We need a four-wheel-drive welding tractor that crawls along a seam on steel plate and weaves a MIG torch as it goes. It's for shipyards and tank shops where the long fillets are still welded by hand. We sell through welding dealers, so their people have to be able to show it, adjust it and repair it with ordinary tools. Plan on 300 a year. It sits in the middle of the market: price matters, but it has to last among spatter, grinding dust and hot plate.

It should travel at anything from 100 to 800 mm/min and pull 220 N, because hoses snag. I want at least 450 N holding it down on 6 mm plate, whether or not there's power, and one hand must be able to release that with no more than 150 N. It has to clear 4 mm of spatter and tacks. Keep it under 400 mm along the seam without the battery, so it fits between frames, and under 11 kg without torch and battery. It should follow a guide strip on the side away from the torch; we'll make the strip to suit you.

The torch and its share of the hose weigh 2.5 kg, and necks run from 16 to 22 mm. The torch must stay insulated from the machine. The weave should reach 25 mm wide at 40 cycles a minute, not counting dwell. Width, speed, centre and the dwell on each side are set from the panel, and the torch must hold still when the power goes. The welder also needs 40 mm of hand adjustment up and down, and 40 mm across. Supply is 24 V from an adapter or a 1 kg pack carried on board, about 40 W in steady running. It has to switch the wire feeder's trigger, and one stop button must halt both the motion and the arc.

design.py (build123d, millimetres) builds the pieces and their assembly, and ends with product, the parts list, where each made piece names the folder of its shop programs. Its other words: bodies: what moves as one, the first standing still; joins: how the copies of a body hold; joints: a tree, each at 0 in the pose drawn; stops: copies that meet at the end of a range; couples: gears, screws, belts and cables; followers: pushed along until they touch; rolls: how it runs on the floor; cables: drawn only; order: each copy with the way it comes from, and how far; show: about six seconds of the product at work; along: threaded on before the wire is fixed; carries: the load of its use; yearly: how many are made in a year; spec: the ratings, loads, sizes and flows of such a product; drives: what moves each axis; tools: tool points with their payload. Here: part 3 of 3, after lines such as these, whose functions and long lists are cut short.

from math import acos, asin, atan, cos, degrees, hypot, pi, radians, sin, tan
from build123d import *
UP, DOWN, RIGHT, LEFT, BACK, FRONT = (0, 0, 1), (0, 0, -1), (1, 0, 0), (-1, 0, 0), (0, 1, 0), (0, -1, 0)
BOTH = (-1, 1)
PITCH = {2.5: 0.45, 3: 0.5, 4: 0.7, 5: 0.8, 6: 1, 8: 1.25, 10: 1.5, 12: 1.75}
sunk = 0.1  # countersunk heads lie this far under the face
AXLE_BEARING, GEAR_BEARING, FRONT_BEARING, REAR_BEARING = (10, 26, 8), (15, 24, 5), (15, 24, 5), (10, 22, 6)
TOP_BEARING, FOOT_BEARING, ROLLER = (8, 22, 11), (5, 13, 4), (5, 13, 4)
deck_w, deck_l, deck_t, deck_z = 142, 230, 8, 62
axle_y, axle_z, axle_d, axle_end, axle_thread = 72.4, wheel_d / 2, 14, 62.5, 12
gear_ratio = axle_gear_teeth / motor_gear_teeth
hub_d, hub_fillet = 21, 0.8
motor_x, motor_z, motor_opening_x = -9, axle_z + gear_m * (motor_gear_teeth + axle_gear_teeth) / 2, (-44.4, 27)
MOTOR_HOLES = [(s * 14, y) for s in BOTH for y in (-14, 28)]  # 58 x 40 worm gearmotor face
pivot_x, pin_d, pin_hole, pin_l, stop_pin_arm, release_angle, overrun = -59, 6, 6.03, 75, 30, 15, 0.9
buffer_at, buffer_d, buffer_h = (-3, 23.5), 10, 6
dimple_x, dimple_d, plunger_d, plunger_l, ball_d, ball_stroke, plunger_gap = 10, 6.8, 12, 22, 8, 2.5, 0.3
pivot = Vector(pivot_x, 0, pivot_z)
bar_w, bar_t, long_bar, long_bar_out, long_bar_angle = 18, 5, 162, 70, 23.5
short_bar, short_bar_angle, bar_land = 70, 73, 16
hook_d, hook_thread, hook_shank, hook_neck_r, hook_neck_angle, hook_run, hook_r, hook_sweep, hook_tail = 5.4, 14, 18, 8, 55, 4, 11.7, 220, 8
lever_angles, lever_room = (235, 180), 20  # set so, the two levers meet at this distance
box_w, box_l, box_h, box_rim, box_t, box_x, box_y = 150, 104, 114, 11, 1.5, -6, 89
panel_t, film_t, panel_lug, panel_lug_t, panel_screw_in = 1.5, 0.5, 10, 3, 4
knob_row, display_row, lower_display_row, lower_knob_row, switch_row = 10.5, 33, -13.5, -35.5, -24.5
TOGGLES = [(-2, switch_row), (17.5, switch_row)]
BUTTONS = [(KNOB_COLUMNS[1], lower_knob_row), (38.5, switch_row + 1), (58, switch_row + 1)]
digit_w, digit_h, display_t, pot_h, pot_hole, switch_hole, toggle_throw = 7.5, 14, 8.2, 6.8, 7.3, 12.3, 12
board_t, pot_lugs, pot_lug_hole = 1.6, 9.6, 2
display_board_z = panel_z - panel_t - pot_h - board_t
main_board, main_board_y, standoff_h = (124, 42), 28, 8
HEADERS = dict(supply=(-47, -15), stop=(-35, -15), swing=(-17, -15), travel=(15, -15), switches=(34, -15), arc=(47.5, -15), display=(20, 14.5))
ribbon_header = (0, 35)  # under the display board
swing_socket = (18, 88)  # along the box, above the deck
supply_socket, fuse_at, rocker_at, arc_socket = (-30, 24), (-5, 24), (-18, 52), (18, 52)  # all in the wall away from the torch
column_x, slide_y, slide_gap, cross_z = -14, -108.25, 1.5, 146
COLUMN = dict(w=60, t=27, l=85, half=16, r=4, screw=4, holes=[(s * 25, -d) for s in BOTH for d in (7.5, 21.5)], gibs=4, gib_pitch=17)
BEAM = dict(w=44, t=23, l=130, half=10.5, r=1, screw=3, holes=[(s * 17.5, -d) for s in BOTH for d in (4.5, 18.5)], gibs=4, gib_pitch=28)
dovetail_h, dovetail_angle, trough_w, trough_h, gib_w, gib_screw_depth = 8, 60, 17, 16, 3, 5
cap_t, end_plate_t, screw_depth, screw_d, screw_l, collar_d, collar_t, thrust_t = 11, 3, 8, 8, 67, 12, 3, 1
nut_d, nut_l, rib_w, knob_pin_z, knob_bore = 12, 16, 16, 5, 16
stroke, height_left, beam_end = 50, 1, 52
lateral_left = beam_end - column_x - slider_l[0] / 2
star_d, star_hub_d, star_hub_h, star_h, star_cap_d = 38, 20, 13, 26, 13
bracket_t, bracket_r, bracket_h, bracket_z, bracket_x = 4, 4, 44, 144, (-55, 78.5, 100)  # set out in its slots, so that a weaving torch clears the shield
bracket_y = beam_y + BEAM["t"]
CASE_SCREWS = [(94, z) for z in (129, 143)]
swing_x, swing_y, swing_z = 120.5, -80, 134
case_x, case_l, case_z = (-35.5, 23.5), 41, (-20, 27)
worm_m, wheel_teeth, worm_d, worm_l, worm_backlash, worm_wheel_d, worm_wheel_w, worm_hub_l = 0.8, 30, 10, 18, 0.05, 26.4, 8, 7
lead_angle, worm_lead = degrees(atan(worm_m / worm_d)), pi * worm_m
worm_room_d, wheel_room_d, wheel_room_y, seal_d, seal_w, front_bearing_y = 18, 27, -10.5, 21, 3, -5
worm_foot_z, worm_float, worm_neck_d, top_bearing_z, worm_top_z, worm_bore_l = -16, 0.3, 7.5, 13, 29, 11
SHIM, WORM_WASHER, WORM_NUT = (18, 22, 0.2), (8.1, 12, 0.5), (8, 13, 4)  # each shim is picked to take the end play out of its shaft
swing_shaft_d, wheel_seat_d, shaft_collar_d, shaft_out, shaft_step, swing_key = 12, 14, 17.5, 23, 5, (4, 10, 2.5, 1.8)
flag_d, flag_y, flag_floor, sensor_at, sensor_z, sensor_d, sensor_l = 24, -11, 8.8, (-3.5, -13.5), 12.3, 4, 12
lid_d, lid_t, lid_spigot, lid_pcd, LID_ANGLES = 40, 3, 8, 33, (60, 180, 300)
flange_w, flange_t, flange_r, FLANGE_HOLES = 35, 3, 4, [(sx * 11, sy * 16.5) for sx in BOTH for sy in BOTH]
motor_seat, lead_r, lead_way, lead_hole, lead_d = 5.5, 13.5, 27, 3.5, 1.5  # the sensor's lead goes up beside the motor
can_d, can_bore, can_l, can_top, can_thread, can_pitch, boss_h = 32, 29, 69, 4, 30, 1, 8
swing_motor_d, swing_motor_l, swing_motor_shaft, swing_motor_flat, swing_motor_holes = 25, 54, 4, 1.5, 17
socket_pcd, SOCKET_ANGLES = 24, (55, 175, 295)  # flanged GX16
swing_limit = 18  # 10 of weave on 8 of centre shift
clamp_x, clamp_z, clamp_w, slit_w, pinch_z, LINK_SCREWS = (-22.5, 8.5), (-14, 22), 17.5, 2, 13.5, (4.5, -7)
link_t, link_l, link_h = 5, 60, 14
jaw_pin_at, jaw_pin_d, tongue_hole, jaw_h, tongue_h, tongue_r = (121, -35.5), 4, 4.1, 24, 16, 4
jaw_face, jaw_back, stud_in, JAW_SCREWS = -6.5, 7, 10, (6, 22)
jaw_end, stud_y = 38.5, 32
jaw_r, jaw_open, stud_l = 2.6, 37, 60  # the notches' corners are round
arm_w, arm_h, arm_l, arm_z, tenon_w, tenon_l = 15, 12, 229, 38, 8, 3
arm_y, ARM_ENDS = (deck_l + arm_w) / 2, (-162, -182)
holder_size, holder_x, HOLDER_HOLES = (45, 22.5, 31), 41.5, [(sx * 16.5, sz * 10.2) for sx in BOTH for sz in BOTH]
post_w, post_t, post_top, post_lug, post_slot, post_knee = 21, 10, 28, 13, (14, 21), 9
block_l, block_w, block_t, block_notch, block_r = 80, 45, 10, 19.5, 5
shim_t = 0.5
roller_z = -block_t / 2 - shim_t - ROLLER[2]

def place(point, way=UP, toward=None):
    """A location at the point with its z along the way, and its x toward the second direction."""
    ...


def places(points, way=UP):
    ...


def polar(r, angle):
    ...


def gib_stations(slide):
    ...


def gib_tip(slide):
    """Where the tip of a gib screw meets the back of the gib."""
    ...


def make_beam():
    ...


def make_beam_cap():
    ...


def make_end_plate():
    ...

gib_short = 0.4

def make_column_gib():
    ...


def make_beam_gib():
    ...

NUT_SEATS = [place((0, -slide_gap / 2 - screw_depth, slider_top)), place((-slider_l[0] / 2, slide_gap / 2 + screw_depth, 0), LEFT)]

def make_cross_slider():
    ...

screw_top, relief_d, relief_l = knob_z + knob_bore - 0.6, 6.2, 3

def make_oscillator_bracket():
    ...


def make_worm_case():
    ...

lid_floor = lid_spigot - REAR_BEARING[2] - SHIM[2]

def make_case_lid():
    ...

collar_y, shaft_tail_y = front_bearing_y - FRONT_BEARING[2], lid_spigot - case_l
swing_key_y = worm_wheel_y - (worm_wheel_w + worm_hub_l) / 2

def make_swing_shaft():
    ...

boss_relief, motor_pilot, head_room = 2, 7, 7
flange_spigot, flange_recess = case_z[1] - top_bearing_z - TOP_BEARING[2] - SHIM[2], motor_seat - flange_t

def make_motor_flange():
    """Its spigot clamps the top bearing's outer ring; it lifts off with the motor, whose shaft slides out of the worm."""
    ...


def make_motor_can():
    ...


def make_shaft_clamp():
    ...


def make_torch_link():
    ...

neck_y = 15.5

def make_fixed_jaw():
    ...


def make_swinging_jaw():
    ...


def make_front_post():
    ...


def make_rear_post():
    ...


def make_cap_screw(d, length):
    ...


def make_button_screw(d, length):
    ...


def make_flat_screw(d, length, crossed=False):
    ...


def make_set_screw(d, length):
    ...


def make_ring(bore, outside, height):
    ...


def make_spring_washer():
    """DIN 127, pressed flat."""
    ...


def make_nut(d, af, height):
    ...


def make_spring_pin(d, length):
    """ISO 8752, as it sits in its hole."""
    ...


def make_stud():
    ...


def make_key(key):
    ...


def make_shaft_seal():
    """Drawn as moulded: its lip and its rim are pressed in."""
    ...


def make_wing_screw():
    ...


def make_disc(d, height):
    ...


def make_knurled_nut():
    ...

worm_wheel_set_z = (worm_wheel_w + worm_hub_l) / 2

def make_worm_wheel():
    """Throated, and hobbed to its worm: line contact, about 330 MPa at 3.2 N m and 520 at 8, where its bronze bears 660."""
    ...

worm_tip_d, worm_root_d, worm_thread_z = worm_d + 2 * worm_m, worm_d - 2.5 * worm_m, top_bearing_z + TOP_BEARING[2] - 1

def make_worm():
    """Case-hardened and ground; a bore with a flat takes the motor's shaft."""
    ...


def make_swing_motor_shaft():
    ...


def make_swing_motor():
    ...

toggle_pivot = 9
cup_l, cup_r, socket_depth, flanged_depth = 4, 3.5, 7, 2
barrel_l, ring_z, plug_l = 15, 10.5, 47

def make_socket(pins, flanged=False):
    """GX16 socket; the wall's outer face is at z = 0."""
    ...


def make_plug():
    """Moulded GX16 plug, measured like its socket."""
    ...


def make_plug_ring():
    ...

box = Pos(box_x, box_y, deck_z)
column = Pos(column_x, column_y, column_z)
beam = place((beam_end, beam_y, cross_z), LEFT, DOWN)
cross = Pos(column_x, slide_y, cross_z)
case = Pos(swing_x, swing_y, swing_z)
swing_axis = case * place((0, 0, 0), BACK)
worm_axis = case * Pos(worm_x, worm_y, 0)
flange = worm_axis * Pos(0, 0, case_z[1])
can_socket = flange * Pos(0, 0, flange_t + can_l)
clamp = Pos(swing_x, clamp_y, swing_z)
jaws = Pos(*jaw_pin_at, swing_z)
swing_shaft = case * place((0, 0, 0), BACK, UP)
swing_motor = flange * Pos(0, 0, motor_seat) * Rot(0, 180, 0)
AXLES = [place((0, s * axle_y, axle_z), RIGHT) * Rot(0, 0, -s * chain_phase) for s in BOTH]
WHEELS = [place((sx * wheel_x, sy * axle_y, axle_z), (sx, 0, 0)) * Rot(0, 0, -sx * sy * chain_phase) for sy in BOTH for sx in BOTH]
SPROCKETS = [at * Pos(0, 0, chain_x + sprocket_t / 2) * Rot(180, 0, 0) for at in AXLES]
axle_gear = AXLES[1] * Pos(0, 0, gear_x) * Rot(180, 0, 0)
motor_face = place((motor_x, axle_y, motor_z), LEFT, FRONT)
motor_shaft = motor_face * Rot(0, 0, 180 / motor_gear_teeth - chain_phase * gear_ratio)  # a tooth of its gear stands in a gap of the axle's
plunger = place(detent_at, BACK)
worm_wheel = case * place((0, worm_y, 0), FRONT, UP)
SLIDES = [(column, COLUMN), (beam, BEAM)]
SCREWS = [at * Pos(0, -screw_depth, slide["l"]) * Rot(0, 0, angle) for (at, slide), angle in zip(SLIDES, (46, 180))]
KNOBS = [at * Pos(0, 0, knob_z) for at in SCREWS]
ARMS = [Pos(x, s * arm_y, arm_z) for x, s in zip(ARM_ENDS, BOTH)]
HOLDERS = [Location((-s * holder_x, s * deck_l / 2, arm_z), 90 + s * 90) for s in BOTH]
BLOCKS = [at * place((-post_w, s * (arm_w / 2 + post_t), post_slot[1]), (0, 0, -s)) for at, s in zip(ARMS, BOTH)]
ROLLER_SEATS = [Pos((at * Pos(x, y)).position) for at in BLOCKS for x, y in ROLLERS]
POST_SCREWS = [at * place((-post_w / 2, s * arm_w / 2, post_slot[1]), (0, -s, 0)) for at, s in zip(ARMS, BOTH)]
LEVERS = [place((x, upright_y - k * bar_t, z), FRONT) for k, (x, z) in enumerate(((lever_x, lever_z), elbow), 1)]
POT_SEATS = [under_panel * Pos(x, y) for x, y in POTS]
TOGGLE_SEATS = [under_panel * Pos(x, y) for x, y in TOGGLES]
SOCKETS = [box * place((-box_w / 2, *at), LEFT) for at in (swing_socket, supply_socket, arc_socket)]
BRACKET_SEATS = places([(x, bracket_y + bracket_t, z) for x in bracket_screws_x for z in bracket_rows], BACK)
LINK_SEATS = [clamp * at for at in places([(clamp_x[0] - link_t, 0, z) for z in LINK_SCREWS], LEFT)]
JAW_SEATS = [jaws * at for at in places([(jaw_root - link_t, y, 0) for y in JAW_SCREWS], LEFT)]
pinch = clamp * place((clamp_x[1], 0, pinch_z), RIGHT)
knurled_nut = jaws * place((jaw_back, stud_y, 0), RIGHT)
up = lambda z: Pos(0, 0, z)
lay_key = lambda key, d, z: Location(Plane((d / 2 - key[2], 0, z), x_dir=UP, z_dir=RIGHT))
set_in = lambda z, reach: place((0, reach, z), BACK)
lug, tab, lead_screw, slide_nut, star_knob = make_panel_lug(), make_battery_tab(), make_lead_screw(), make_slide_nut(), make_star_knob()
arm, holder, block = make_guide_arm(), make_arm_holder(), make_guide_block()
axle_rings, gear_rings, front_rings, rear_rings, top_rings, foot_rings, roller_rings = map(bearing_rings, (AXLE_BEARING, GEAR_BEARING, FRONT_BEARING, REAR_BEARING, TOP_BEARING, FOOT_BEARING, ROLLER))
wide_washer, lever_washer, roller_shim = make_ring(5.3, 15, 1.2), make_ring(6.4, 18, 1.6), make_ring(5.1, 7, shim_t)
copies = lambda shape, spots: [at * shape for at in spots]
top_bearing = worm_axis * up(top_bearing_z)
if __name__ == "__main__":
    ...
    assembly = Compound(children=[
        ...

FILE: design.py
        *copies(make_cap_screw(4, 16), [column * Pos(x, y, COLUMN["l"] + cap_t - 4.3) for x, y in COLUMN["holes"]]),  # Column cap screw
        column * Pos(-COLUMN["half"], 0, gib_short / 2) * make_column_gib(),  # Column gib-1
        cross * make_cross_slider(),  # Cross slider-1
        *copies(slide_nut, [cross * at for at in NUT_SEATS]),  # Slide nut
        beam * make_beam(),  # Beam-1
        beam * up(BEAM["l"]) * make_beam_cap(),  # Beam cap-1
        *copies(make_cap_screw(3, 14), [beam * Pos(x, y, BEAM["l"] + cap_t - 3.3) for x, y in BEAM["holes"]]),  # Beam cap screw
        beam * up(-end_plate_t) * make_end_plate(),  # End plate-1
        *copies(make_button_screw(3, 10), [beam * place((x, y, -end_plate_t), DOWN) for x, y in BEAM["holes"]]),  # End plate screw
        beam * Pos(-BEAM["half"], 0, gib_short / 2) * make_beam_gib(),  # Beam gib-1
        *copies(make_set_screw(4, 6), [at * place((gib_tip(slide) - 6, -gib_screw_depth, z), LEFT) for at, slide in SLIDES for z in gib_stations(slide)]),  # Gib screw
        *copies(lead_screw, SCREWS),  # Lead screw
        *copies(make_ring(screw_d + 0.1, collar_d, thrust_t), [at * up(z) for at in SCREWS for z in (collar_t, cap_t)]),  # Thrust washer
        *copies(star_knob, KNOBS),  # Star knob
        *copies(make_disc(star_cap_d, 2), [at * up(star_h - 2) for at in KNOBS]),  # Star knob cap
        *copies(make_spring_pin(3, 16), [at * place((-8, 0, knob_pin_z), RIGHT) for at in KNOBS]),  # Knob pin
        Pos(0, bracket_y, bracket_z) * make_oscillator_bracket(),  # Oscillator bracket-1
        *copies(wide_washer, BRACKET_SEATS),  # Bracket washer
        *copies(make_spring_washer(), [at * up(1.2) for at in BRACKET_SEATS]),  # Spring washer
        *copies(make_cap_screw(5, 12), [at * up(2.4) for at in BRACKET_SEATS]),  # Bracket screw
        case * make_worm_case(),  # Worm case-1
        *copies(make_cap_screw(5, 12), places([(x, swing_y - case_l - bracket_t, z) for x, z in CASE_SCREWS], FRONT)),  # Case screw
        swing_axis * up(-case_l) * make_case_lid(),  # Case lid-1
        *copies(make_cap_screw(3, 8), [case * place((x, -case_l - lid_t, z), FRONT) for x, z in (polar(lid_pcd / 2, a) for a in LID_ANGLES)]),  # Lid screw
        swing_axis * up(-seal_w) * make_shaft_seal(),  # Shaft seal-1
        swing_axis * up(collar_y) * front_rings[0],  # Front bearing inner-1
        swing_axis * up(collar_y) * front_rings[1],  # Front bearing outer-1
        swing_axis * up(shaft_tail_y - REAR_BEARING[2]) * rear_rings[0],  # Rear bearing inner-1
        swing_axis * up(shaft_tail_y - REAR_BEARING[2]) * rear_rings[1],  # Rear bearing outer-1
        *copies(make_ring(*SHIM), [swing_axis * up(lid_floor - case_l), top_bearing * up(TOP_BEARING[2])]),  # Bearing shim
        swing_shaft * make_swing_shaft(),  # Swing shaft-1
        swing_shaft * lay_key(swing_key, wheel_seat_d, swing_key_y) * make_key(swing_key),  # Swing key-1
        worm_wheel * make_worm_wheel(),  # Worm wheel-1
        worm_wheel * set_in(worm_wheel_set_z, wheel_seat_d / 2 + 4) * make_set_screw(4, 4),  # Worm wheel screw-1
        case * Pos(*sensor_at, sensor_z) * make_disc(sensor_d, sensor_l),  # Home sensor-1
        worm_axis * make_worm(),  # Worm-1
        top_bearing * top_rings[0],  # Top bearing inner-1
        top_bearing * top_rings[1],  # Top bearing outer-1
        top_bearing * up(TOP_BEARING[2]) * make_ring(*WORM_WASHER),  # Worm washer-1
        top_bearing * up(TOP_BEARING[2] + WORM_WASHER[2]) * make_nut(*WORM_NUT),  # Worm nut-1
        worm_axis * up(worm_foot_z) * foot_rings[0],  # Foot bearing inner-1
        worm_axis * up(worm_foot_z) * foot_rings[1],  # Foot bearing outer-1
        flange * make_motor_flange(),  # Motor flange-1
        flange * Pos(*polar(lead_r, lead_way)) * make_ring(lead_d + 0.1, lead_hole, flange_t),  # Lead sleeve-1
        *copies(make_cap_screw(4, 10), [flange * Pos(x, y, flange_t) for x, y in FLANGE_HOLES]),  # Flange screw
        swing_motor * make_swing_motor(),  # Swing motor-1
        swing_motor * make_swing_motor_shaft(),  # Swing motor shaft-1
        *copies(make_flat_screw(3, 8), [flange * place((0, s * swing_motor_holes / 2, flange_recess + sunk), DOWN) for s in BOTH]),  # Swing motor screw
        flange * up(flange_t) * make_motor_can(),  # Motor can-1
        can_socket * make_socket(7, True),  # Can socket-1
        *copies(make_flat_screw(2.5, 6, True), [can_socket * Pos(*polar(socket_pcd / 2, a), 2 - sunk) for a in SOCKET_ANGLES]),  # Socket screw
        *copies(make_plug(), [SOCKETS[0], can_socket]),  # Plug
        *copies(make_plug_ring(), [SOCKETS[0], can_socket]),  # Plug ring
        clamp * make_shaft_clamp(),  # Shaft clamp-1
        pinch * make_ring(8.4, 16, 1.6),  # Pinch washer-1
        pinch * up(1.6) * make_cap_screw(8, 25),  # Pinch screw-1
        clamp * place((clamp_x[0] - link_t, 0, 0), RIGHT) * make_torch_link(),  # Torch link-1
        *copies(make_ring(5.3, 10, 1), LINK_SEATS),  # Link washer
        *copies(make_cap_screw(5, 14), [at * up(1) for at in LINK_SEATS]),  # Link screw
        jaws * make_fixed_jaw(),  # Fixed jaw-1
        *copies(make_ring(4.3, 9, 0.8), JAW_SEATS),  # Jaw washer
        *copies(make_button_screw(4, 12), [at * up(0.8) for at in JAW_SEATS]),  # Jaw screw
        jaws * make_swinging_jaw(),  # Swinging jaw-1
        jaws * up(-jaw_h / 2) * make_spring_pin(jaw_pin_d, jaw_h),  # Jaw pin-1
        jaws * place((jaw_face - stud_in, stud_y, 0), LEFT) * make_stud(),  # Jaw stud-1
        knurled_nut * make_knurled_nut(),  # Knurled nut-1
        *copies(holder, HOLDERS),  # Arm holder
        *copies(make_cap_screw(4, 25), [at * place((x, 4.2 - holder_size[1], z), FRONT) for at in HOLDERS for x, z in HOLDER_HOLES]),  # Holder screw
        *copies(make_wing_screw(), [at * place((0, -arm_w - 10, 0), FRONT) for at in HOLDERS]),  # Wing screw
        *copies(arm, ARMS),  # Guide arm
        ARMS[0] * make_front_post(),  # Front post-1
        ARMS[1] * make_rear_post(),  # Rear post-1
        *copies(make_cap_screw(5, 20), [at * place((-post_lug, 0, 0), LEFT) for at in ARMS]),  # Post screw
        *copies(block, BLOCKS),  # Guide block
        *copies(make_ring(5.3, 10, 1), POST_SCREWS),  # Block washer
        *copies(make_cap_screw(5, 20), [at * up(1) for at in POST_SCREWS]),  # Block screw
        *copies(make_cap_screw(5, 20), [at * up(block_t / 2) for at in ROLLER_SEATS]),  # Roller screw
        *copies(roller_shim, [at * up(roller_z + ROLLER[2]) for at in ROLLER_SEATS]),  # Roller shim
        *copies(roller_rings[0], [at * up(roller_z) for at in ROLLER_SEATS]),  # Roller inner
        *copies(roller_rings[1], [at * up(roller_z) for at in ROLLER_SEATS]),  # Roller outer
        *copies(roller_shim, [at * up(roller_z - shim_t) for at in ROLLER_SEATS]),  # Nut shim
        *copies(make_nut(5, 8, 4.7), [at * up(roller_z - shim_t - 4.7) for at in ROLLER_SEATS]),  # Roller nut
    ])

# The product


def each(name, *numbers):
    """The copies 1 to n of a piece, or those numbered."""
    return [f"{name}-{k}" for k in (range(1, numbers[0] + 1) if len(numbers) == 1 else numbers)]


def ones(*names):
    return [f"{name}-1" for name in names]


def made(name, material, finish):
    return {name: {"folder": name.lower().replace(" ", "_"), "material": material, "finish": finish}}


def bought(what, finish, *names, **more):
    return {name: {"bought": what, "finish": finish, **more} for name in names}


def thread(d, pitch, start, end, male=True, at=(0, 0)):
    return {"male": male, "d": d, "pitch": pitch, "from": [*at, start], "to": [*at, end]}


def put(copies, way=UP, travel=40, **more):
    return {"put": [copies] if isinstance(copies, str) else copies, "from": way, "travel": travel, **more}


def group(name, first, *steps):
    return {"group": name, "steps": [{"put": [first]}, *steps]}


def point(at, x=0, y=0, z=0):
    return [round(v, 3) for v in (at * Pos(x, y, z)).position]


def heading(at, way):
    """A direction of a placed piece, as the product sees it."""
    return [round(v, 4) for v in (at * Pos(way)).position - at.position]


def joint(name, kind, on, at, axis, moves=None, **more):
    return {"name": name, "type": kind, "on": on, "moves": moves or name, "at": at, "axis": axis, **more}


ALU, STEEL, S355, SHEET, C45, BRONZE = "aluminium 6061-T6", "mild steel S235", "structural steel S355", "steel DC01", "steel C45", "phosphor bronze"
ALU_7075 = "aluminium 7075-T6"
SATIN, GREY, BLACK, ZINC, POWDER, PLASTIC = "#d6d6d2 anodised aluminium", "#9b9992 anodised aluminium", "#252528 anodised aluminium", "zinc steel", "#1d1d1f paint", "black plastic"

PIECES = {
    **made("Chassis", ALU, BLACK), **made("Deck", ALU, GREY), **made("Bottom cover", "stainless steel 304", "stainless steel"),
    **made("Bearing retainer", STEEL, ZINC), **made("Axle", C45, "blackened steel"), **made("Wheel hub", STEEL, ZINC), **made("Tyre", "silicone", "black rubber"),
    **made("Sprocket", C45, "blackened steel"), **made("Axle gear", C45, "blackened steel"), **made("Motor gear", C45, "blackened steel"),
    **made("Motor plate", ALU, "aluminium"), **made("Gear housing", ALU, "aluminium"), **made("Chain shoe", "acetal (POM)", "white plastic"), **made("Chain tensioner", "brass C360", "brass"),
    **made("Tilting plate", ALU, GREY), **made("Yoke", STEEL, ZINC), **made("Magnet frame", "PA12", "white plastic"), **made("Cheek", ALU, "aluminium"), **made("Upright", S355, ZINC),
    **made("Long hose bar", STEEL, ZINC), **made("Short hose bar", STEEL, ZINC), **made("Hose hook", "stainless steel 304", "stainless steel"), **made("Shield", "brass C260", "brass"),
    **made("Box shell", SHEET, POWDER), **made("Box tray", SHEET, POWDER), **made("Panel lug", SHEET, POWDER), **made("Panel", SHEET, "#303033 paint"), **made("Battery tab", STEEL, POWDER),
    **made("Panel film", "PC", "black plastic"), **made("Display board", "FR4", "green plastic"), **made("Main board", "FR4", "green plastic"),
    **made("Column foot", ALU, BLACK), **made("Column", ALU, SATIN), **made("Column cap", ALU, SATIN), **made("Column gib", "brass C360", "brass"),
    **made("Beam", ALU, SATIN), **made("Beam cap", ALU, SATIN), **made("Beam gib", "brass C360", "brass"), **made("End plate", STEEL, ZINC),
    **made("Cross slider", ALU, GREY), **made("Slide nut", BRONZE, "bronze"), **made("Lead screw", C45, "blackened steel"),
    **made("Oscillator bracket", S355, ZINC), **made("Worm case", ALU, BLACK), **made("Case lid", ALU, BLACK), **made("Motor flange", ALU, BLACK), **made("Motor can", ALU, BLACK),
    **made("Swing shaft", "alloy steel 42CrMo4", "steel"), **made("Shaft clamp", ALU_7075, SATIN), **made("Torch link", STEEL, ZINC),
    **made("Fixed jaw", "phenolic laminate", "#cf8640 plastic"), **made("Swinging jaw", ALU_7075, "#cf8640 anodised aluminium"),
    **made("Guide arm", ALU, SATIN), **made("Arm holder", ALU, SATIN), **made("Front post", ALU, SATIN), **made("Rear post", ALU, SATIN), **made("Guide block", ALU, BLACK),
    **{name: {"bought": what, "finish": ZINC} for what, names in {
        "ISO4762 M3x8": ["Lid screw"], "ISO4762 M3x14": ["Beam cap screw"], "ISO4762 M4x10": ["Flange screw"], "ISO4762 M4x14": ["Column screw"],
        "ISO4762 M4x16": ["Column cap screw", "Shoe screw", "Seat screw"], "ISO4762 M4x25": ["Holder screw", "Housing screw"], "ISO4762 M5x12": ["Sunk foot screw", "Case screw", "Bracket screw"], "ISO4762 M5x14": ["Link screw"],
        "ISO4762 M5x16": ["Foot screw"], "ISO4762 M5x20": ["Post screw", "Block screw", "Roller screw"], "ISO4762 M8x25": ["Pinch screw"],
        "ISO7380 M3x10": ["Bottom screw", "End plate screw", "Frame screw"], "ISO7380 M4x8": ["Box screw", "Tab screw"],
        "ISO7380 M4x10": ["Motor screw"], "ISO7380 M4x12": ["Wheel screw", "Jaw screw"], "ISO7380 M5x16": ["Shield screw", "Tensioner screw"],
        "ISO10642 M3x8": ["Swing motor screw"], "ISO10642 M3x10": ["Retainer screw"], "ISO10642 M4x12": ["Upright screw"], "ISO10642 M4x16": ["Deck screw", "Yoke screw"], "ISO10642 M4x20": ["Magnet screw"],
        "ISO7045 M3x6": ["Board screw", "Panel screw"], "ISO4035 M8x1": ["Worm nut"],
        "ISO7089 M4": ["Jaw washer"], "ISO7089 M5": ["Link washer", "Block washer"], "ISO7089 M8": ["Pinch washer"],
        "ISO4032 M6": ["Hook nut"], "ISO4032 M5": ["Roller nut"], "DIN1587 M10": ["Dome nut"], "ROD M8x60": ["Jaw stud"], "CLINCH M4": ["Tab nut"], "STANDOFF M3x8": ["Standoff"],
    }.items() for name in names},
    **{name: {"bought": what, "finish": "blackened steel"} for what, names in {
        "ISO4026 M4x4": ["Hub set screw", "Worm wheel screw"], "ISO4026 M4x6": ["Gib screw"], "ISO4026 M12x10": ["Blanking screw"],
        "ISO2338 4x12": ["Housing dowel"], "ISO2338 6x75": ["Carrier pin"],
    }.items() for name in names},
    **{f"{name} {ring}": {"bought": f"BEARING {number}"} for name, number in (("Axle bearing", 6000), ("Gear bearing", 6802), ("Front bearing", 6802), ("Rear bearing", 6900), ("Foot bearing", 695)) for ring in ("inner", "outer")},
    **bought("BEARING 695", "blackened steel", "Roller inner", "Roller outer"),
    **bought("double-row angular contact ball bearing 30/8-2RS, 8 x 22 x 11, C0 2.6 kN", "steel", "Top bearing inner", "Top bearing outer", material="steel"),
    **bought("worm gear set, centres 17, module 0.8, 30:1, with ground worm shaft and throated aluminium-bronze wheel", "steel", "Worm", material="steel", threads=[thread(WORM_NUT[0], 1, worm_top_z, worm_thread_z)]),
    **bought("worm gear set, centres 17, module 0.8, 30:1, with ground worm shaft and throated aluminium-bronze wheel", "bronze", "Worm wheel", material="bronze",
             threads=[{"male": False, "d": 4, "pitch": PITCH[4], "from": [0, hub_d / 2, worm_wheel_set_z], "to": [0, wheel_seat_d / 2, worm_wheel_set_z]}]),
    **bought("inductive proximity sensor 4 x 12, range 1.5 mm, 5 V, NPN, with three-core lead", "stainless steel", "Home sensor", grams=1),
    **bought("silicone grommet sleeve 1.6 x 3.5 x 3", "black rubber", "Lead sleeve", material="silicone"),
    **bought("spring plunger M12 x 22 with 8 mm ball, 51 to 98 N", "blackened steel", "Detent", material="steel", threads=[thread(plunger_d, PITCH[plunger_d], 0, -plunger_l)]),
    **bought("spring plunger M12 x 22 with 8 mm ball, 51 to 98 N", "steel", "Detent ball", material="steel"),
    **bought("polyurethane stop pad 22 x 6 x 5, 95 Shore A", "black rubber", "Stop pad", material="rubber"),
    **bought("countersunk cross-recess screw M2.5 x 6", "nickel", "Socket screw", material="steel", threads=[thread(2.5, 0.45, -1.55, -6)]),
    **bought("countersunk cross-recess screw M4 x 16", "#55524a paint", "Cheek screw", material="steel", threads=[thread(4, 0.7, -2.5, -16)]),
    **bought("countersunk cross-recess screw M4 x 12", "#55524a paint", "Buffer screw", material="steel", threads=[thread(4, 0.7, -2.5, -12)]),
    **bought("spring pin ISO 8752 3 x 16", "blackened steel", "Knob pin", material="spring steel"),
    **bought("spring pin ISO 8752 4 x 24", "blackened steel", "Jaw pin", material="spring steel"),
    **bought("wing screw DIN 316 M5 x 10", ZINC, "Wing screw", material="steel", threads=[thread(5, 0.8, 0, -10)]),
    **bought("large washer DIN 9021 5.3 x 15 x 1.2", ZINC, "Shield washer", "Bracket washer", material="steel"),
    **bought("large washer 4.3 x 16 x 1.5", ZINC, "Wheel washer", material="steel"),
    **bought("large washer DIN 9021 6.4 x 18 x 1.6", ZINC, "Bar washer", material="steel"),
    **bought("shim washer 5 x 7 x 0.5", "steel", "Roller shim", "Nut shim", material="steel"),
    **bought("bronze thrust washer 8 x 12 x 1", "bronze", "Thrust washer", material="bronze"),
    **bought("shim washer 8 x 12 x 0.5", "steel", "Worm washer", material="steel"),
    **bought("bearing shim 18 x 22, picked from 0.1 to 0.4", "steel", "Bearing shim", material="steel"),
    **bought("spring washer DIN 127 M5", ZINC, "Spring washer", material="spring steel"),
    **bought("large washer 5.3 x 20 x 1.5", ZINC, "Tensioner washer", material="steel"),
    **bought("steel spacer 5.3 x 10 x 3", ZINC, "Shield spacer", material="steel"),
    **bought("parallel key DIN 6885 A 3 x 3 x 10", "steel", "Wheel key", material="steel"),
    **bought("parallel key DIN 6885 A 3 x 3 x 16", "steel", "Motor key", material="steel"),
    **bought("parallel key DIN 6885 A 4 x 4 x 12", "steel", "Hub key", material="steel"),
    **bought("parallel key DIN 6885 A 4 x 4 x 10", "steel", "Swing key", material="steel"),
    **bought("roller chain 04C, 60 links with connecting link", "blackened steel", "Chain", material="steel", grams=57),
    **bought("shaft seal G 15 x 21 x 3, NBR", "black rubber", "Shaft seal", material="rubber NBR"),
    **bought("rubber buffer 10 x 6 with M4 insert", "black rubber", "Buffer", material="rubber", threads=[thread(4, 0.7, buffer_h, 0, False)]),
    **bought("neodymium block magnet N50H (120 C) 60 x 30 x 15, two countersunk holes", "nickel", "Magnet", material="steel", grams=198),
    **bought("DC motor with worm gear, 24 V 20 W, 500:1, self-locking, with Hall encoder", "zinc steel", "Travel motor", grams=440, threads=[thread(4, 0.7, 0, -8, False, at) for at in MOTOR_HOLES]),
    **bought("DC motor with worm gear, 24 V 20 W, 500:1, self-locking, with Hall encoder", "steel", "Travel motor shaft", grams=20),
    **bought("DC motor with planetary gear, 25 mm, 24 V 8 W, 27:1, with Hall encoder", "steel", "Swing motor", grams=105, threads=[thread(3, 0.5, 0, -6, False, (0, s * swing_motor_holes / 2)) for s in BOTH]),
    **bought("DC motor with planetary gear, 25 mm, 24 V 8 W, 27:1, with Hall encoder", "steel", "Swing motor shaft", grams=3),
    **bought("cylindrical handle 23 x 82 with M10 spindle", "#0c0c0d plastic", "Handle grip", material="bakelite"),
    **bought("cylindrical handle 23 x 82 with M10 spindle", ZINC, "Handle spindle", material="steel", threads=[thread(10, 1.5, 0, -16)]),
    **bought("adjustable clamp lever M6 x 12", POWDER, "Clamp lever", material="zinc", grams=32, threads=[thread(6, 1, 0, -12)]),
    **bought("five-lobe star knob 38, bore 8", PLASTIC, "Star knob", material="PA6-GF30"),
    **bought("five-lobe star knob 38, bore 8", "#2458c0 plastic", "Star knob cap", material="PA6"),
    **bought("knurled nut 36 with M8 through insert", PLASTIC, "Knurled nut", material="bakelite", grams=20, threads=[thread(8, 1.25, 0, 14, False)]),
    **bought("LED display 0.36 inch, two digits, common cathode", "#a9a5a4 plastic", "Weave display", grams=2),
    **bought("LED display 0.36 inch, three digits, common cathode", "#a9a5a4 plastic", "Speed display", grams=3),
    **bought("LED display 0.36 inch, one digit, common cathode", "#a9a5a4 plastic", "Mode display", grams=1),
    **bought("potentiometer 9 mm 10k", "#2f7a4a plastic", "Potentiometer", grams=4, threads=[thread(7, 0.75, 0, 5)]),
    **bought("potentiometer 9 mm 10k", "aluminium", "Potentiometer shaft", grams=1),
    **bought("panel nut M7 x 0.75", ZINC, "Potentiometer nut", material="steel", threads=[thread(7, 0.75, 0, 2, False)]),
    **bought("push-on knob 15 x 16, bore 6", PLASTIC, "Panel knob", material="ABS"),
    **bought("push-on knob 15 x 16, bore 6", "aluminium", "Knob face", material="aluminium"),
    **bought("toggle switch M12, 6 A", "nickel", "Toggle switch", grams=16, threads=[thread(12, 0.75, 0, 12)]),
    **bought("toggle switch M12, 6 A", "chrome", "Toggle lever", grams=3),
    **bought("panel nut M12 x 0.75", "nickel", "Switch nut", material="brass", threads=[thread(12, 0.75, 0, 2.5, False)]),
    **bought("push button M12, 3 A, blue", "#5f86cc plastic", "Blue button", grams=5, threads=[thread(12, 0.75, 0, -9)]),
    **bought("push button M12, 3 A, blue", "#5f86cc plastic", "Blue button cap", grams=1),
    **bought("push button M12, 3 A, red, normally closed", "#d9606f plastic", "Stop button", grams=5, threads=[thread(12, 0.75, 0, -9)]),
    **bought("push button M12, 3 A, red, normally closed", "#d9606f plastic", "Stop button cap", grams=1),
    **bought("sealing boot for push button", "clear", "Button boot", material="silicone"),
    **bought("panel socket GX16, 7 pins, 4 A", "nickel", "Swing socket", grams=12, threads=[thread(16, 1, 0, -7), thread(16, 1, 2, barrel_l)]),
    **bought("panel socket GX16, 2 pins, 7 A", "nickel", "Supply socket", grams=11, threads=[thread(16, 1, 0, -7)]),
    **bought("panel socket GX16, 3 pins, 7 A", "nickel", "Arc socket", grams=11, threads=[thread(16, 1, 0, -7)]),  # the supply's plug doesn't go in
    **bought("flanged socket GX16, 7 pins, 4 A", "nickel", "Can socket", grams=18, threads=[thread(16, 1, 2, barrel_l)]),
    **bought("panel nut M16 x 1", "nickel", "Socket nut", material="brass", threads=[thread(16, 1, 0, 3, False)]),
    **bought("moulded plug GX16, 7 pins", "black rubber", "Plug", grams=14),
    **bought("moulded plug GX16, 7 pins", "black rubber", "Plug ring", grams=5, threads=[thread(16, 1, ring_z, 16, False)]),
    **bought("panel fuse holder with 5 x 20 fuse T3.15 A", PLASTIC, "Fuse holder", grams=7, threads=[thread(12, 0.75, 0, -9)]),
    **bought("SWITCH rocker", PLASTIC, "Power switch"),
}
PIECES["Motor flange"]["threads"] = [thread(can_thread, can_pitch, flange_t + boss_h, flange_t + boss_relief)]
PIECES["Motor can"]["threads"] = [thread(can_thread, can_pitch, 0, boss_h + 1, False)]
PIECES["Lead screw"]["threads"] = [thread(screw_d, PITCH[screw_d], -screw_l, -relief_l)]
PIECES["Slide nut"]["threads"] = [thread(screw_d, PITCH[screw_d], 0, -nut_l, False)]
PIECES["Short hose bar"]["threads"] = [thread(6, PITCH[6], bar_t, 0, False)]
PIECES["Hose hook"]["threads"] = [{"male": True, "d": 6, "pitch": 1, "from": [0, 0, 0], "to": [0, -hook_thread, 0]}]


def axle_set(k):
    pair = (2 * k - 1, 2 * k)
    return [f"Axle-{k}", f"Sprocket-{k}", f"Hub key-{k}", f"Hub set screw-{k}", *(c for name in ("Axle bearing inner", "Wheel hub", "Tyre", "Wheel key", "Wheel washer", "Wheel screw") for c in each(name, *pair))]


def screw_set(k):
    return [f"{name}-{k}" for name in ("Lead screw", "Star knob", "Star knob cap", "Knob pin")]


def guide_set(k, post):
    four = range(4 * k - 3, 4 * k + 1)
    return [post, *(f"{name}-{k}" for name in ("Guide arm", "Post screw", "Guide block", "Block washer", "Block screw")), *(c for name in ("Roller screw", "Roller shim", "Roller inner", "Nut shim", "Roller nut") for c in each(name, *four))]


BODIES = {
    "frame": ["Chassis-1"],
    "front axle": axle_set(1),
    "rear axle": [*axle_set(2), "Axle gear-1", "Hub key-3", "Hub set screw-3"],
    "travel motor": [*ones("Travel motor shaft", "Motor key", "Motor gear"), *each("Gear bearing inner", 2)],
    "magnet release": [*ones("Tilting plate", "Yoke", "Magnet frame", "Upright", "Handle grip", "Handle spindle", "Dome nut", "Bar washer", "Clamp lever"),
                       *(c for name, n in (("Yoke screw", 4), ("Frame screw", 2), ("Magnet", 2), ("Magnet screw", 4), ("Carrier pin", 2), ("Upright screw", 2)) for c in each(name, n))],
    "detent": ["Detent ball-1"],
    "hose bar": ["Long hose bar-1", "Bar washer-2", "Clamp lever-2"],
    "hook bar": ["Short hose bar-1", "Bar washer-3", "Hose hook-1", "Hook nut-1"],
    "height knob": screw_set(1),
    "height": ["Cross slider-1", *each("Slide nut", 2)],
    "lateral knob": screw_set(2),
    "lateral": [*ones("Beam", "Beam cap", "End plate", "Beam gib", "Oscillator bracket", "Worm case", "Case lid", "Shaft seal", "Front bearing outer", "Rear bearing outer", "Top bearing outer", "Foot bearing outer",
                      "Home sensor", "Motor flange", "Lead sleeve", "Swing motor", "Motor can", "Can socket"), "Plug-2", "Plug ring-2", *each("Gib screw", 5, 6, 7, 8), *each("Thrust washer", 3, 4),
                *(c for name, n in (("Beam cap screw", 4), ("End plate screw", 4), ("Bracket washer", 4), ("Spring washer", 4), ("Bracket screw", 4), ("Case screw", 2), ("Bearing shim", 2), ("Lid screw", 3), ("Flange screw", 4), ("Swing motor screw", 2), ("Socket screw", 3)) for c in each(name, n))],
    "worm": ones("Worm", "Worm washer", "Worm nut", "Swing motor shaft", "Top bearing inner", "Foot bearing inner"),
    "swing": ones("Swing shaft", "Swing key", "Worm wheel", "Worm wheel screw", "Front bearing inner", "Rear bearing inner"),
    "torch angle": [*ones("Shaft clamp", "Pinch washer", "Pinch screw", "Torch link", "Fixed jaw", "Jaw stud"), *(c for name in ("Link washer", "Link screw", "Jaw washer", "Jaw screw") for c in each(name, 2))],
    "jaw": ones("Swinging jaw", "Jaw pin"),
    "jaw nut": ["Knurled nut-1"],
    "front guide": guide_set(1, "Front post-1"),
    "rear guide": guide_set(2, "Rear post-1"),
    **{f"roller {k}": [f"Roller outer-{k}"] for k in range(1, 9)},
    **{f"knob {k}": [f"{name}-{k}" for name in ("Potentiometer shaft", "Panel knob", "Knob face")] for k in range(1, 7)},
    "weld toggle": ["Toggle lever-1"],
    "direction toggle": ["Toggle lever-2"],
}

nut_turns, nut_off = 17, 30  # turns of the knurled nut that free the jaw, and that take it off its stud
ARM_RANGES = [(holder_x - holder_size[0] / 2 - ARM_ENDS[0] - arm_l - 1, column_x - COLUMN["w"] / 2 - ARM_ENDS[0]), (-holder_x - holder_size[0] / 2 - ARM_ENDS[1] - arm_l - 1, box_x - box_w / 2 - ARM_ENDS[1] - 0.3)]
along = lambda angle: [cos(radians(angle)), 0, sin(radians(angle))]

JOINTS = [
    joint("rear axle", "hinge", "frame", point(AXLES[1]), LEFT),
    joint("front axle", "hinge", "frame", point(AXLES[0]), LEFT),
    joint("travel motor", "hinge", "frame", point(motor_face), LEFT),
    joint("height knob", "hinge", "frame", point(SCREWS[0]), DOWN, range=[(height_left - stroke) * 360 / PITCH[screw_d], height_left * 360 / PITCH[screw_d]]),
    joint("height", "slide", "frame", point(cross), UP, range=[height_left - stroke, height_left]),
    joint("lateral", "slide", "height", point(cross), RIGHT, range=[-lateral_left, stroke - lateral_left]),
    joint("lateral knob", "hinge", "lateral", point(SCREWS[1]), RIGHT, range=[-lateral_left * 360 / PITCH[screw_d], (stroke - lateral_left) * 360 / PITCH[screw_d]]),
    joint("swing", "hinge", "lateral", point(case), BACK, range=[-swing_limit, swing_limit]),
    joint("worm", "hinge", "lateral", point(worm_axis), UP),
    joint("torch angle", "hinge", "swing", point(clamp), BACK, holds_by=ones("Shaft clamp", "Swing shaft")),  # free all round; 45 each way is used
    joint("jaw nut", "screw", "torch angle", point(knurled_nut), RIGHT, pitch=PITCH[8], range=[0, 360 * nut_off], comes_out=True),
    joint("jaw", "hinge", "torch angle", point(jaws), DOWN, range=[0, jaw_open], after={"jaw nut": 360 * nut_turns}, holds_by=ones("Knurled nut", "Swinging jaw")),
    joint("magnet release", "hinge", "frame", list(pivot), FRONT, range=[0, release_angle], holds_by=ones("Detent ball", "Yoke")),
    joint("detent", "slide", "frame", point(plunger), FRONT, range=[0, ball_stroke]),
    joint("hose bar", "turn-slide", "magnet release", point(LEVERS[0]), along(long_bar_angle), about=FRONT, range={"slide": [lever_room - long_bar_out, long_bar - long_bar_out], "turn": [-58, 15.5]}, holds_by=ones("Bar washer", "Long hose bar")),
    joint("hook bar", "turn-slide", "hose bar", point(LEVERS[1]), along(short_bar_angle), about=FRONT, range={"slide": [bar_w - short_bar, 0], "turn": [-200, 60]}, holds_by=["Bar washer-2", "Short hose bar-1"]),
    *(joint(name, "slide", "frame", point(ARMS[k]), RIGHT, range=ARM_RANGES[k], comes_out=True, holds_by=[f"Wing screw-{k + 1}", f"Guide arm-{k + 1}"]) for k, name in enumerate(("front guide", "rear guide"))),
    *(joint(f"roller {k + 1}", "hinge", ("front guide", "rear guide")[k // 4], point(at), UP) for k, at in enumerate(ROLLER_SEATS)),
    *(joint(f"knob {k + 1}", "hinge", "frame", point(at), DOWN, range=[-150, 150], holds_by=[f"Potentiometer-{k + 1}", f"Potentiometer shaft-{k + 1}"]) for k, at in enumerate(POT_SEATS)),
    *(joint(name, "hinge", "frame", point(TOGGLE_SEATS[k], z=toggle_pivot), (2 * k - 1, 0, 0), range=[0, 2 * toggle_throw], holds_by=[f"Toggle switch-{k + 1}", f"Toggle lever-{k + 1}"]) for k, name in enumerate(("weld toggle", "direction toggle"))),
]

LOCKED = [
    *((f"Wheel screw-{k}", f"Axle-{(k + 1) // 2}") for k in range(1, 5)),
    *zip(each("Hub set screw", 3), (*each("Sprocket", 2), "Axle gear-1")),
    *((screw, "Tilting plate-1") for screw in each("Upright screw", 2)),
    *((screw, "Yoke-1") for screw in (*each("Magnet screw", 4), *each("Yoke screw", 4))),
    *((f"Gib screw-{k}", "Column-1" if k <= COLUMN["gibs"] else "Beam-1") for k in range(1, 9)),
    *zip(each("Roller nut", 8), each("Roller screw", 8)),
    *(ones(*pair) for pair in (("Detent", "Chassis"), ("Blanking screw", "Chassis"), ("Worm nut", "Worm"), ("Worm wheel screw", "Worm wheel"), ("Motor can", "Motor flange"), ("Jaw stud", "Fixed jaw"))),
]
JOINS = [
    *([f"Tyre-{k}", f"Wheel hub-{k}", "overmould"] for k in range(1, 5)),
    *([screw, into, "glue"] for screw, into in LOCKED),  # thread locker
    *([f"Axle bearing inner-{k}", f"Axle-{(k + 1) // 2}", "press"] for k in range(1, 5)),
    *([ring, "Motor gear-1", "press"] for ring in each("Gear bearing inner", 2)),
    *([dowel, "Chassis-1", "press"] for dowel in each("Housing dowel", 2)),
    *([pad, "Chassis-1", "glue"] for pad in each("Stop pad", 2)),
    *([pin, "Tilting plate-1", "glue"] for pin in each("Carrier pin", 2)),  # retaining compound
    ["Box tray-1", "Box shell-1", "weld"],  # TIG, along the corners
    *([lug, "Box shell-1", "weld"] for lug in each("Panel lug", 4)),
    *([nut, "Box shell-1", "press"] for nut in each("Tab nut", 4)),  # clinched into the sheet
    *([post, "Box tray-1", "press"] for post in each("Standoff", 6)),
    ["Power switch-1", "Box shell-1", "snap"],
    ["Panel film-1", "Panel-1", "glue"],  # self-adhesive
    *([part, "Display board-1", "solder"] for part in (*each("Weave display", 4), *ones("Speed display", "Mode display"), *each("Potentiometer", 6))),
    *([f"Panel knob-{k}", f"Potentiometer shaft-{k}", "press"] for k in range(1, 7)),
    *([boot, button, "press"] for boot, button in zip(each("Button boot", 3), (*each("Blue button", 2), "Stop button-1"))),
    *([nut, "Cross slider-1", "glue"] for nut in each("Slide nut", 2)),  # retaining compound
    *([f"Knob pin-{k}", f"Lead screw-{k}", "press"] for k in (1, 2)),
    *([f"{name} bearing inner-1", shaft, "press"] for name, shaft in (("Front", "Swing shaft-1"), ("Rear", "Swing shaft-1"), ("Top", "Worm-1"))),
    ["Foot bearing outer-1", "Worm case-1", "press"],
    ["Home sensor-1", "Worm case-1", "glue"],  # set on a feeler gauge over the flag
    ["Shaft seal-1", "Worm case-1", "press"],
    ["Lead sleeve-1", "Motor flange-1", "press"],
    ["Jaw pin-1", "Swinging jaw-1", "press"],
]


def rings(name, k=1):
    return [f"{name} inner-{k}", f"{name} outer-{k}"]


def wheel_steps(k):
    out = RIGHT if k % 2 == 0 else LEFT
    return [put(rings("Axle bearing", k), out), put(f"Bearing retainer-{k}", out), put(each("Retainer screw", 2 * k - 1, 2 * k), out), put(f"Wheel key-{k}", heading(WHEELS[k - 1], RIGHT), 5),
            group(f"wheel {k}", f"Wheel hub-{k}", put(f"Tyre-{k}", out)), put(f"@wheel {k}", out), put(f"Wheel washer-{k}", out), put(f"Wheel screw-{k}", out)]


def spindle_steps(k, cap, way):
    return [put(f"Lead screw-{k}", way, 80), put(f"Thrust washer-{2 * k - 1}", way), put(f"{cap}-1", way), put(each(f"{cap} screw", 4), way),
            put(f"Thrust washer-{2 * k}", way), put([f"Star knob-{k}", f"Star knob cap-{k}"], way), put(f"Knob pin-{k}", heading(KNOBS[k - 1], RIGHT))]


def guide_steps(k, post, out):
    four, inward = range(4 * k - 3, 4 * k + 1), [-v for v in out]
    return [group(f"follower {k}", f"Guide block-{k}", put(each("Roller screw", *four)), put(each("Roller shim", *four), DOWN), *(put(rings("Roller", n), DOWN) for n in four), put(each("Nut shim", *four), DOWN), put(each("Roller nut", *four), DOWN)),
            group(f"guide {k}", f"Guide arm-{k}", put(post, LEFT), put(f"Post screw-{k}", LEFT), put(f"@follower {k}", out), put(f"Block washer-{k}", inward), put(f"Block screw-{k}", inward)),
            put(f"Arm holder-{k}", out), put(each("Holder screw", *four), out), put(f"@guide {k}", LEFT, 260), put(f"Wing screw-{k}", out)]


ORDER = [
    {"put": ["Chassis-1"]},
    put(["Axle gear-1", *each("Sprocket", 2)], UP, 60),
    group("front axle", "Axle-1", put("Hub key-1", heading(AXLES[0], RIGHT))), put("@front axle", LEFT, 140),
    group("rear axle", "Axle-2", put(each("Hub key", 2, 3), heading(AXLES[1], RIGHT))), put("@rear axle", LEFT, 140),
    *(put(screw, heading(at, BACK)) for screw, at in zip(each("Hub set screw", 3), (*SPROCKETS, axle_gear))),
    {"put": ["Chain-1"], "in_place": "opened"}, put("Chain shoe-1"), put("Shoe screw-1", RIGHT),
    put("Chain tensioner-1", DOWN), put("Tensioner washer-1", RIGHT), put("Tensioner screw-1", RIGHT),
    *(step for k in range(1, 5) for step in wheel_steps(k)),
    group("motor gear", "Motor gear-1", put(rings("Gear bearing", 1), RIGHT), put(rings("Gear bearing", 2), LEFT)),
    group("travel drive", "Motor plate-1", put(ones("Travel motor", "Travel motor shaft"), RIGHT), put(each("Motor screw", 4), LEFT), put("Motor key-1", heading(motor_shaft, RIGHT), 3),
          put("@motor gear", LEFT), put("Gear housing-1", LEFT), put(each("Housing screw", 2), LEFT)),
    put(each("Housing dowel", 2)), put("@travel drive"), put(each("Seat screw", 2)), put(each("Stop pad", 2), UP, 50),
    group("carrier", "Tilting plate-1", put("Upright-1", BACK), put(each("Upright screw", 2), BACK), put(each("Carrier pin", 2), FRONT, 90), put("Yoke-1", DOWN), put(each("Yoke screw", 4)),
          put("Magnet frame-1", DOWN), put(each("Frame screw", 2), DOWN), put(each("Magnet", 2), DOWN), put(each("Magnet screw", 4), DOWN), put("Cheek-1", FRONT), put("Cheek-2", BACK)),
    group("deck", "Deck-1", put("Buffer-1", DOWN), put("Buffer screw-1"), {"put": ["@carrier"], "path": [[0, 0, -10], [-120, 0, 0]]}, put(each("Cheek screw", 4))),
    put("@deck", UP, 160), put(each("Deck screw", 6)), put(ones("Detent", "Detent ball"), FRONT, 90), put("Blanking screw-1", FRONT),
    put(each("Shield spacer", 2), RIGHT), put("Shield-1", RIGHT), put(each("Shield washer", 2), RIGHT), put(each("Shield screw", 2), RIGHT),
    *guide_steps(1, "Front post-1", FRONT), *guide_steps(2, "Rear post-1", BACK),
    group("box", "Box shell-1", put("Box tray-1", FRONT, 120), put(each("Panel lug", 4)), put(each("Tab nut", 4), FRONT, 10), put(each("Standoff", 6), DOWN), put(each("Battery tab", 2), BACK), put(each("Tab screw", 4), BACK)),
    put("@box", UP, 200), put(each("Box screw", 4), UP, 130), {"put": ["Main board-1"], "path": [[0, 0, 30], [0, -5, 0], [0, 0, 100]]}, put(each("Board screw", 6), UP, 130),
    put("Bottom cover-1", DOWN), put(each("Bottom screw", 1, 2), FRONT), put(each("Bottom screw", 3, 4), BACK),
    put(ones("Swing socket", "Supply socket", "Arc socket", "Fuse holder", "Power switch"), LEFT),
    *({"put": [nut], "path": [[inward, 0, 0], [0, 0, 120]]} for nut, inward in (("Socket nut-1", 15), ("Socket nut-2", 25), ("Socket nut-3", 15), ("Switch nut-6", 32))),
    group("display", "Display board-1", put([*each("Weave display", 4), *ones("Speed display", "Mode display")]), *(put([f"Potentiometer-{k}", f"Potentiometer shaft-{k}"]) for k in range(1, 7))),
    group("panel", "Panel-1", put("Panel film-1"), put("@display", DOWN), put(each("Potentiometer nut", 6)), *(put([f"Panel knob-{k}", f"Knob face-{k}"]) for k in range(1, 7)),
          *(put([f"Toggle switch-{k}", f"Toggle lever-{k}"], DOWN) for k in (1, 2)), put(each("Switch nut", 1, 2), UP),
          *(put([f"Blue button-{k}", f"Blue button cap-{k}"]) for k in (1, 2)), put(ones("Stop button", "Stop button cap")), put(each("Switch nut", 3, 4, 5), DOWN), *map(put, each("Button boot", 3))),
    put("@panel", UP, 90), put(each("Panel screw", 4)),
    group("column", "Column foot-1", put("Column-1"), put(each("Column screw", 4), DOWN)),
    put("@column"), put(each("Foot screw", 2)), put(each("Sunk foot screw", 2)),
    group("slider", "Cross slider-1", put("Slide nut-1"), put("Slide nut-2", LEFT)),
    put("@slider", UP, 60), put("Column gib-1", UP, 100), put(each("Gib screw", 4), LEFT),
    put("Beam-1", LEFT, 140), put("Beam gib-1", LEFT, 140), put(each("Gib screw", 5, 6, 7, 8)), put("End plate-1", RIGHT), put(each("End plate screw", 4), RIGHT),
    *spindle_steps(1, "Column cap", UP), *spindle_steps(2, "Beam cap", LEFT),
    group("output", "Swing shaft-1", put(rings("Front bearing"), BACK), put("Swing key-1"), put("Worm wheel-1", FRONT), put("Worm wheel screw-1", LEFT), put(rings("Rear bearing"), FRONT)),
    group("lid", "Case lid-1", put("Bearing shim-1", BACK)),
    group("worm", "Worm-1", put(rings("Top bearing")), put("Worm washer-1"), put("Worm nut-1")),
    group("swing drive", "Motor flange-1", put("Lead sleeve-1", DOWN), put(ones("Swing motor", "Swing motor shaft")), put(each("Swing motor screw", 2), DOWN)),
    group("oscillator", "Worm case-1", put(rings("Foot bearing"), UP, 60), put("@output", FRONT, 70), put("@lid", FRONT), put(each("Lid screw", 3), FRONT), put("Shaft seal-1", BACK),
          put("@worm", UP, 50, lead=worm_lead, at=point(worm_axis)), put("Bearing shim-2"), put("Home sensor-1"), put("@swing drive"), put(each("Flange screw", 4)),
          put("Motor can-1", UP, 70), put("Can socket-1"), put(each("Socket screw", 3)), put("Oscillator bracket-1", FRONT), put(each("Case screw", 2), FRONT)),
    {"put": ["@oscillator"], "from": RIGHT, "travel": 160}, put(each("Bracket washer", 4), BACK, 20), put(each("Spring washer", 4), BACK, 20), put(each("Bracket screw", 4), BACK, 20),
    group("torch holder", "Torch link-1", put("Fixed jaw-1", RIGHT), put(each("Jaw washer", 2), LEFT), put(each("Jaw screw", 2), LEFT), put("Jaw stud-1", RIGHT, 70), put("Swinging jaw-1", RIGHT, 60), put("Jaw pin-1"), put("Knurled nut-1", RIGHT, 50),
          put("Shaft clamp-1", RIGHT), put(each("Link washer", 2), LEFT), put(each("Link screw", 2), LEFT)),
    put("@torch holder", BACK, 20), put("Pinch washer-1", RIGHT), put("Pinch screw-1", RIGHT),
    put(ones("Handle grip", "Handle spindle"), FRONT, 20), put("Dome nut-1", BACK, 20),
    group("hose support", "Hose hook-1", put("Hook nut-1", BACK), put("Bar washer-3", BACK), put("Short hose bar-1", BACK)),
    put("Long hose bar-1", FRONT, 10), put("Bar washer-1", FRONT, 10), put("Clamp lever-1", FRONT, 15), put("@hose support", FRONT, 10), put("Bar washer-2", FRONT, 10), put("Clamp lever-2", FRONT, 15),
    put(["Plug-1", "Plug ring-1"], LEFT), put(["Plug-2", "Plug ring-2"]),
]


def header(name, dx=0):
    """The top of a plug on the main board, measured like the box."""
    return HEADERS[name][0] + dx, main_board_y + HEADERS[name][1], standoff_h + board_t + 10


def wire(d, colour, *way):
    """A lead in the box: places measured like the box, each with its direction."""
    return {"d": d, "finish": f"{colour} plastic", "through": [["frame", point(box, *at), to] for at, to in way]}


def coil(angle):
    """A lead from the can's socket to the motor, wound two thirds of the way round: long enough to be soldered with the socket off."""
    top, end = -flanged_depth - cup_l, motor_seat - flange_t + swing_motor_l - can_l
    turns = [["lateral", point(can_socket, *polar(r, angle + turn), z), (*polar(1, angle + turn + way), -0.05)] for r, turn, way, z in ((9, 25, 60, top - 3), (11, 100, 90, top - 3), (11, 180, 90, top - 3))]
    return [["lateral", point(can_socket, *polar(cup_r, angle), top), DOWN], *turns, ["lateral", point(can_socket, *polar(8, angle + 240), end), DOWN]]


wall_x, cup, lug_z0, button_z0 = box_w / 2, socket_depth + cup_l, box_h - 22, box_h + film_t - 25
motor_side = (motor_x + 17.5 - box_x, axle_y + 13 - box_y, motor_z + 87 - deck_z)

# 24 V (20 to 30), 3 A: battery or adapter > supply socket > T3.15 A fuse > power switch > header J1 of the main board, in 0.75 mm2. D3 clamps surges.
# Motor rail, 24 V: from J2 through the normally closed stop button and back; it feeds both bridges and the arc relay's coil. D4 takes what the motors give back.
# J2 has three ways and the supply's J1 two; no two headers take the same plug.
# 5 V, 0.5 A: switching regulator U4 (to 72 V) > controller U1, both encoders, the home sensor, and the display board through the ribbon at J7.
# Travel motor, 0.9 A, limited to 1.25 A: bridge U3 > J4 > six cores, with its encoder's supply and two channels.
# Swing motor, 0.4 A, limited to 0.95 A: bridge U2 > J3 > swing socket > outer cable > can socket; seven cores, with its encoder and the home sensor.
# At each start the swing runs to the edge of the flag, from whichever side the sensor reports, and counts from there.
# Both worms lock themselves, so there are no brakes. Arc relay K1 > J6 > arc socket, across the feeder's trigger.
# Weld and direction toggles, mode and start buttons > J5, each to ground. The potentiometers reach U1 through the ribbon.
# The panel's leads lie in loops, and still reach with the panel held 100 above the box.
# A lead of several cores is drawn as one, and ends where its keyed plug stands; the ribbon is drawn by its thickness
CABLES = [
    {"d": 6.5, "finish": "black rubber", "through": [
        ["frame", point(SOCKETS[0], z=plug_l), LEFT], ["frame", [-151, 90, 142], (0, -1, -0.4)], ["frame", [-113, 43, 120], (1, -0.9, -0.1)], ["frame", [-45, -16, 135], (1, -0.7, 0.45)],
        ["lateral", [17, -60, 173], (1, -0.85, 0.55)], ["lateral", [66, -106.5, 192], (0.85, -1, 0.35)], ["lateral", [99, -134.5, 205], (1, -0.85, 0.55)], ["lateral", [137, -144.5, 242], (0.25, 0.2, 1)],
        ["lateral", [133.5, -126, 291], (-0.35, 0.55, 0.75)], ["lateral", [114, -112.5, 302], (-1, 0.7, -0.25)], ["lateral", point(can_socket, z=plug_l), DOWN]]},
    *({"d": 1, "finish": f"{colour} plastic", "through": coil(60 * k)} for k, colour in enumerate(("red", "black", "blue", "green", "yellow", "white"))),
    {"d": lead_d, "finish": "grey plastic", "through": [
        ["lateral", point(case, *sensor_at, sensor_z + sensor_l), UP], *(["lateral", point(flange, *polar(lead_r, lead_way), z), UP] for z in (flange_t + 1, swing_motor_l - 2)),
        ["lateral", point(can_socket, *polar(13, lead_way + 60), -12), (*polar(1, lead_way + 150), 0.3)], ["lateral", point(can_socket, *polar(9, lead_way + 130), -11), (*polar(1, lead_way + 280), 0)],
        ["lateral", point(can_socket, z=-flanged_depth - cup_l), UP]]},
    wire(1.6, "red", ((cup - wall_x, supply_socket[0] + 3.5, supply_socket[1]), RIGHT), ((-34, -15, 24), BACK), ((30 - wall_x, *fuse_at), LEFT)),
    wire(1.6, "red", ((21 - wall_x, fuse_at[0], fuse_at[1] + 5), UP), ((-47, -10, 43), (0.1, -0.4, 1)), ((17 - wall_x, rocker_at[0] + 3.5, rocker_at[1]), LEFT)),
    wire(1.6, "red", ((17 - wall_x, rocker_at[0] - 3.5, rocker_at[1]), RIGHT), ((-37, -6, 50), (0, 1, -0.3)), (header("supply", -2), DOWN)),
    wire(1.6, "black", ((cup - wall_x, supply_socket[0] - 3.5, supply_socket[1]), RIGHT), ((-28, -14, 36), (0, 1, 0.2)), ((-40, 7, 35), (-0.7, 0.6, -0.6)), (header("supply", 2), DOWN)),
    wire(3, "red", (header("stop"), UP), ((-15, 30, 42), RIGHT), ((45, 32, 38), RIGHT), ((66, 5, 34), FRONT), ((62, -40, 44), UP), ((58, -29, 68), (0, 0.6, 1)), ((*BUTTONS[2], button_z0), UP)),
    wire(4, "grey", (header("swing"), UP), ((-28, 14, 74), (-0.7, 0.1, 1)), ((cup - wall_x, *swing_socket), LEFT)),
    wire(4, "grey", (header("travel"), UP), ((14, 13, 60), UP), (motor_side, FRONT)),
    wire(3, "grey", (header("arc"), UP), ((30, 24, 50), LEFT), ((-30, 22, 52), LEFT), ((cup - wall_x, *arc_socket), LEFT)),
    wire(1, "grey", (header("display"), UP), ((42, 43, 40), RIGHT), ((60, 43, 54), UP), ((35, 43, 66), LEFT), ((-25, 42, 62), LEFT), ((-38, 41, 72), UP), ((-15, 37, 81), RIGHT), ((*ribbon_header, display_board_z - deck_z - 10), UP)),
    wire(2, "white", (header("switches", -4), UP), ((20, 18, 58), (-1, 0, 0.3)), ((-40, 32, 74), (-1, 0.2, 0.4)), ((-48, 28, 94), (0.3, -0.5, 0.5)), ((-14, 12, lug_z0), (1, -0.7, 0)), ((TOGGLES[0][0], switch_row + 9.4, lug_z0), FRONT)),
    wire(2, "white", (header("switches", -1), UP), ((41, -8, 46), FRONT), ((48, -36, 60), UP), ((50, -4, 72), BACK), ((40, 24, 82), LEFT), ((TOGGLES[1][0], switch_row + 9.4, lug_z0), FRONT)),
    wire(2, "white", (header("switches", 1), UP), ((20, 8, 38), LEFT), ((-30, 2, 62), (-1, -0.3, 0.2)), ((-44, -20, 66), FRONT), ((-34, -44, 48), (1, 0, -0.2)), ((*BUTTONS[0], button_z0), UP)),
    wire(2, "white", (header("switches", 4), UP), ((56, 24, 58), (1, 0, 0.5)), ((66, 0, 62), FRONT), ((54, -24, 36), (-0.4, -1, -0.5)), ((40, -42, 44), UP), ((*BUTTONS[1], button_z0), UP)),
]

product = {
    "name": "Magnetic four-wheel welding carriage with pendulum oscillator",
    "yearly": 300,
    "pieces": PIECES,
    "bodies": BODIES,
    "joins": JOINS,
    "joints": JOINTS,
    "stops": [
        {"joint": "height", "at": height_left, "between": ones("Cross slider", "Column cap")},
        {"joint": "height", "at": height_left - stroke, "between": ones("Cross slider", "Column foot")},
        {"joint": "lateral", "at": -lateral_left, "between": ones("Cross slider", "End plate")},
        {"joint": "lateral", "at": stroke - lateral_left, "between": ones("Cross slider", "Beam cap")},
        {"joint": "front guide", "at": ARM_RANGES[0][1], "between": ones("Front post", "Column foot")},
        {"joint": "rear guide", "at": ARM_RANGES[1][1], "between": ["Guide block-2", "Box shell-1"]},
        {"joint": "magnet release", "at": 0, "between": ones("Yoke", "Stop pad")},
        {"joint": "magnet release", "at": release_angle, "between": ["Carrier pin-2", "Cheek-1"]},
    ],
    "couples": [
        {"follows": "travel motor", "drive": "rear axle", "ratio": -gear_ratio, "between": ones("Motor gear", "Axle gear")},
        {"follows": "front axle", "drive": "rear axle", "between": each("Sprocket", 2), "belt": "Chain-1"},
        {"follows": "worm", "drive": "swing", "ratio": -wheel_teeth, "between": ones("Worm", "Worm wheel")},
        {"follows": "height", "drive": "height knob", "ratio": PITCH[screw_d] / 360, "between": ["Slide nut-1", "Lead screw-1"]},
        {"follows": "lateral", "drive": "lateral knob", "ratio": PITCH[screw_d] / 360, "between": ["Slide nut-2", "Lead screw-2"]},
    ],
    "followers": [{"joint": "detent", "between": ones("Detent ball", "Yoke"), "toward": -1}],
    "rolls": {"along": BACK, "wheels": [["front axle", "Tyre-1"], ["front axle", "Tyre-2"], ["rear axle", "Tyre-3"], ["rear axle", "Tyre-4"]], "driven_by": "rear axle"},
    "drives": [
        # 3000 rpm, 45 mN m, 500:1 at 25 %, gears 34:30: 5.3 rpm, 829 mm/min; the peak is at the bridge's current limit
        {"joint": "rear axle", "by": ones("Travel motor", "Travel motor shaft"), "rated": 6.2, "peak": 9, "speed": 31.8},
        # 5000 rpm, 12 mN m, 27:1 at 75 %, greased worm 30:1 at 45 %; the peak is at the bridge's current limit
        {"joint": "swing", "by": ones("Swing motor", "Swing motor shaft"), "rated": 3.2, "peak": 8, "speed": 37},
    ],
    "tools": [{"on": "Fixed jaw-1", "at": point(jaws, -3, neck_y), "payload_kg": 2.5}],
    "cables": CABLES,
    "order": ORDER,
    "show": [
        {"move": {"height knob": -8640, "lateral knob": 4320}, "seconds": 1.5},
        *({"move": {"rear axle": 18 * k, "swing": 10 * (-1) ** k}, "seconds": 0.6, "steady": True} for k in range(1, 8)),
        {"move": {"swing": 0, "height knob": 0, "lateral knob": 0}, "seconds": 1},
        {"move": {"magnet release": release_angle}, "seconds": 0.6},
    ],
    "carries": [{"on": ["Fixed jaw-1"], "newtons": 25}, {"on": ["Hose hook-1"], "newtons": 20}],
    "spec": {
        "grams": 9500,
        "volts": 24, "watts": 40,
        "loads": [
            {"on": "Yoke-1", "newtons": 545, "way": DOWN},  # the magnets' pull, with the tyres pressed
            {"on": "Handle grip-1", "newtons": 190, "way": FRONT},  # the pull that tips the carriage off the plate
            {"joint": "rear axle", "newton_metres": 5.5},  # 220 N of pull
            {"joint": "swing", "newton_metres": 3.2},
        ],
    },
}
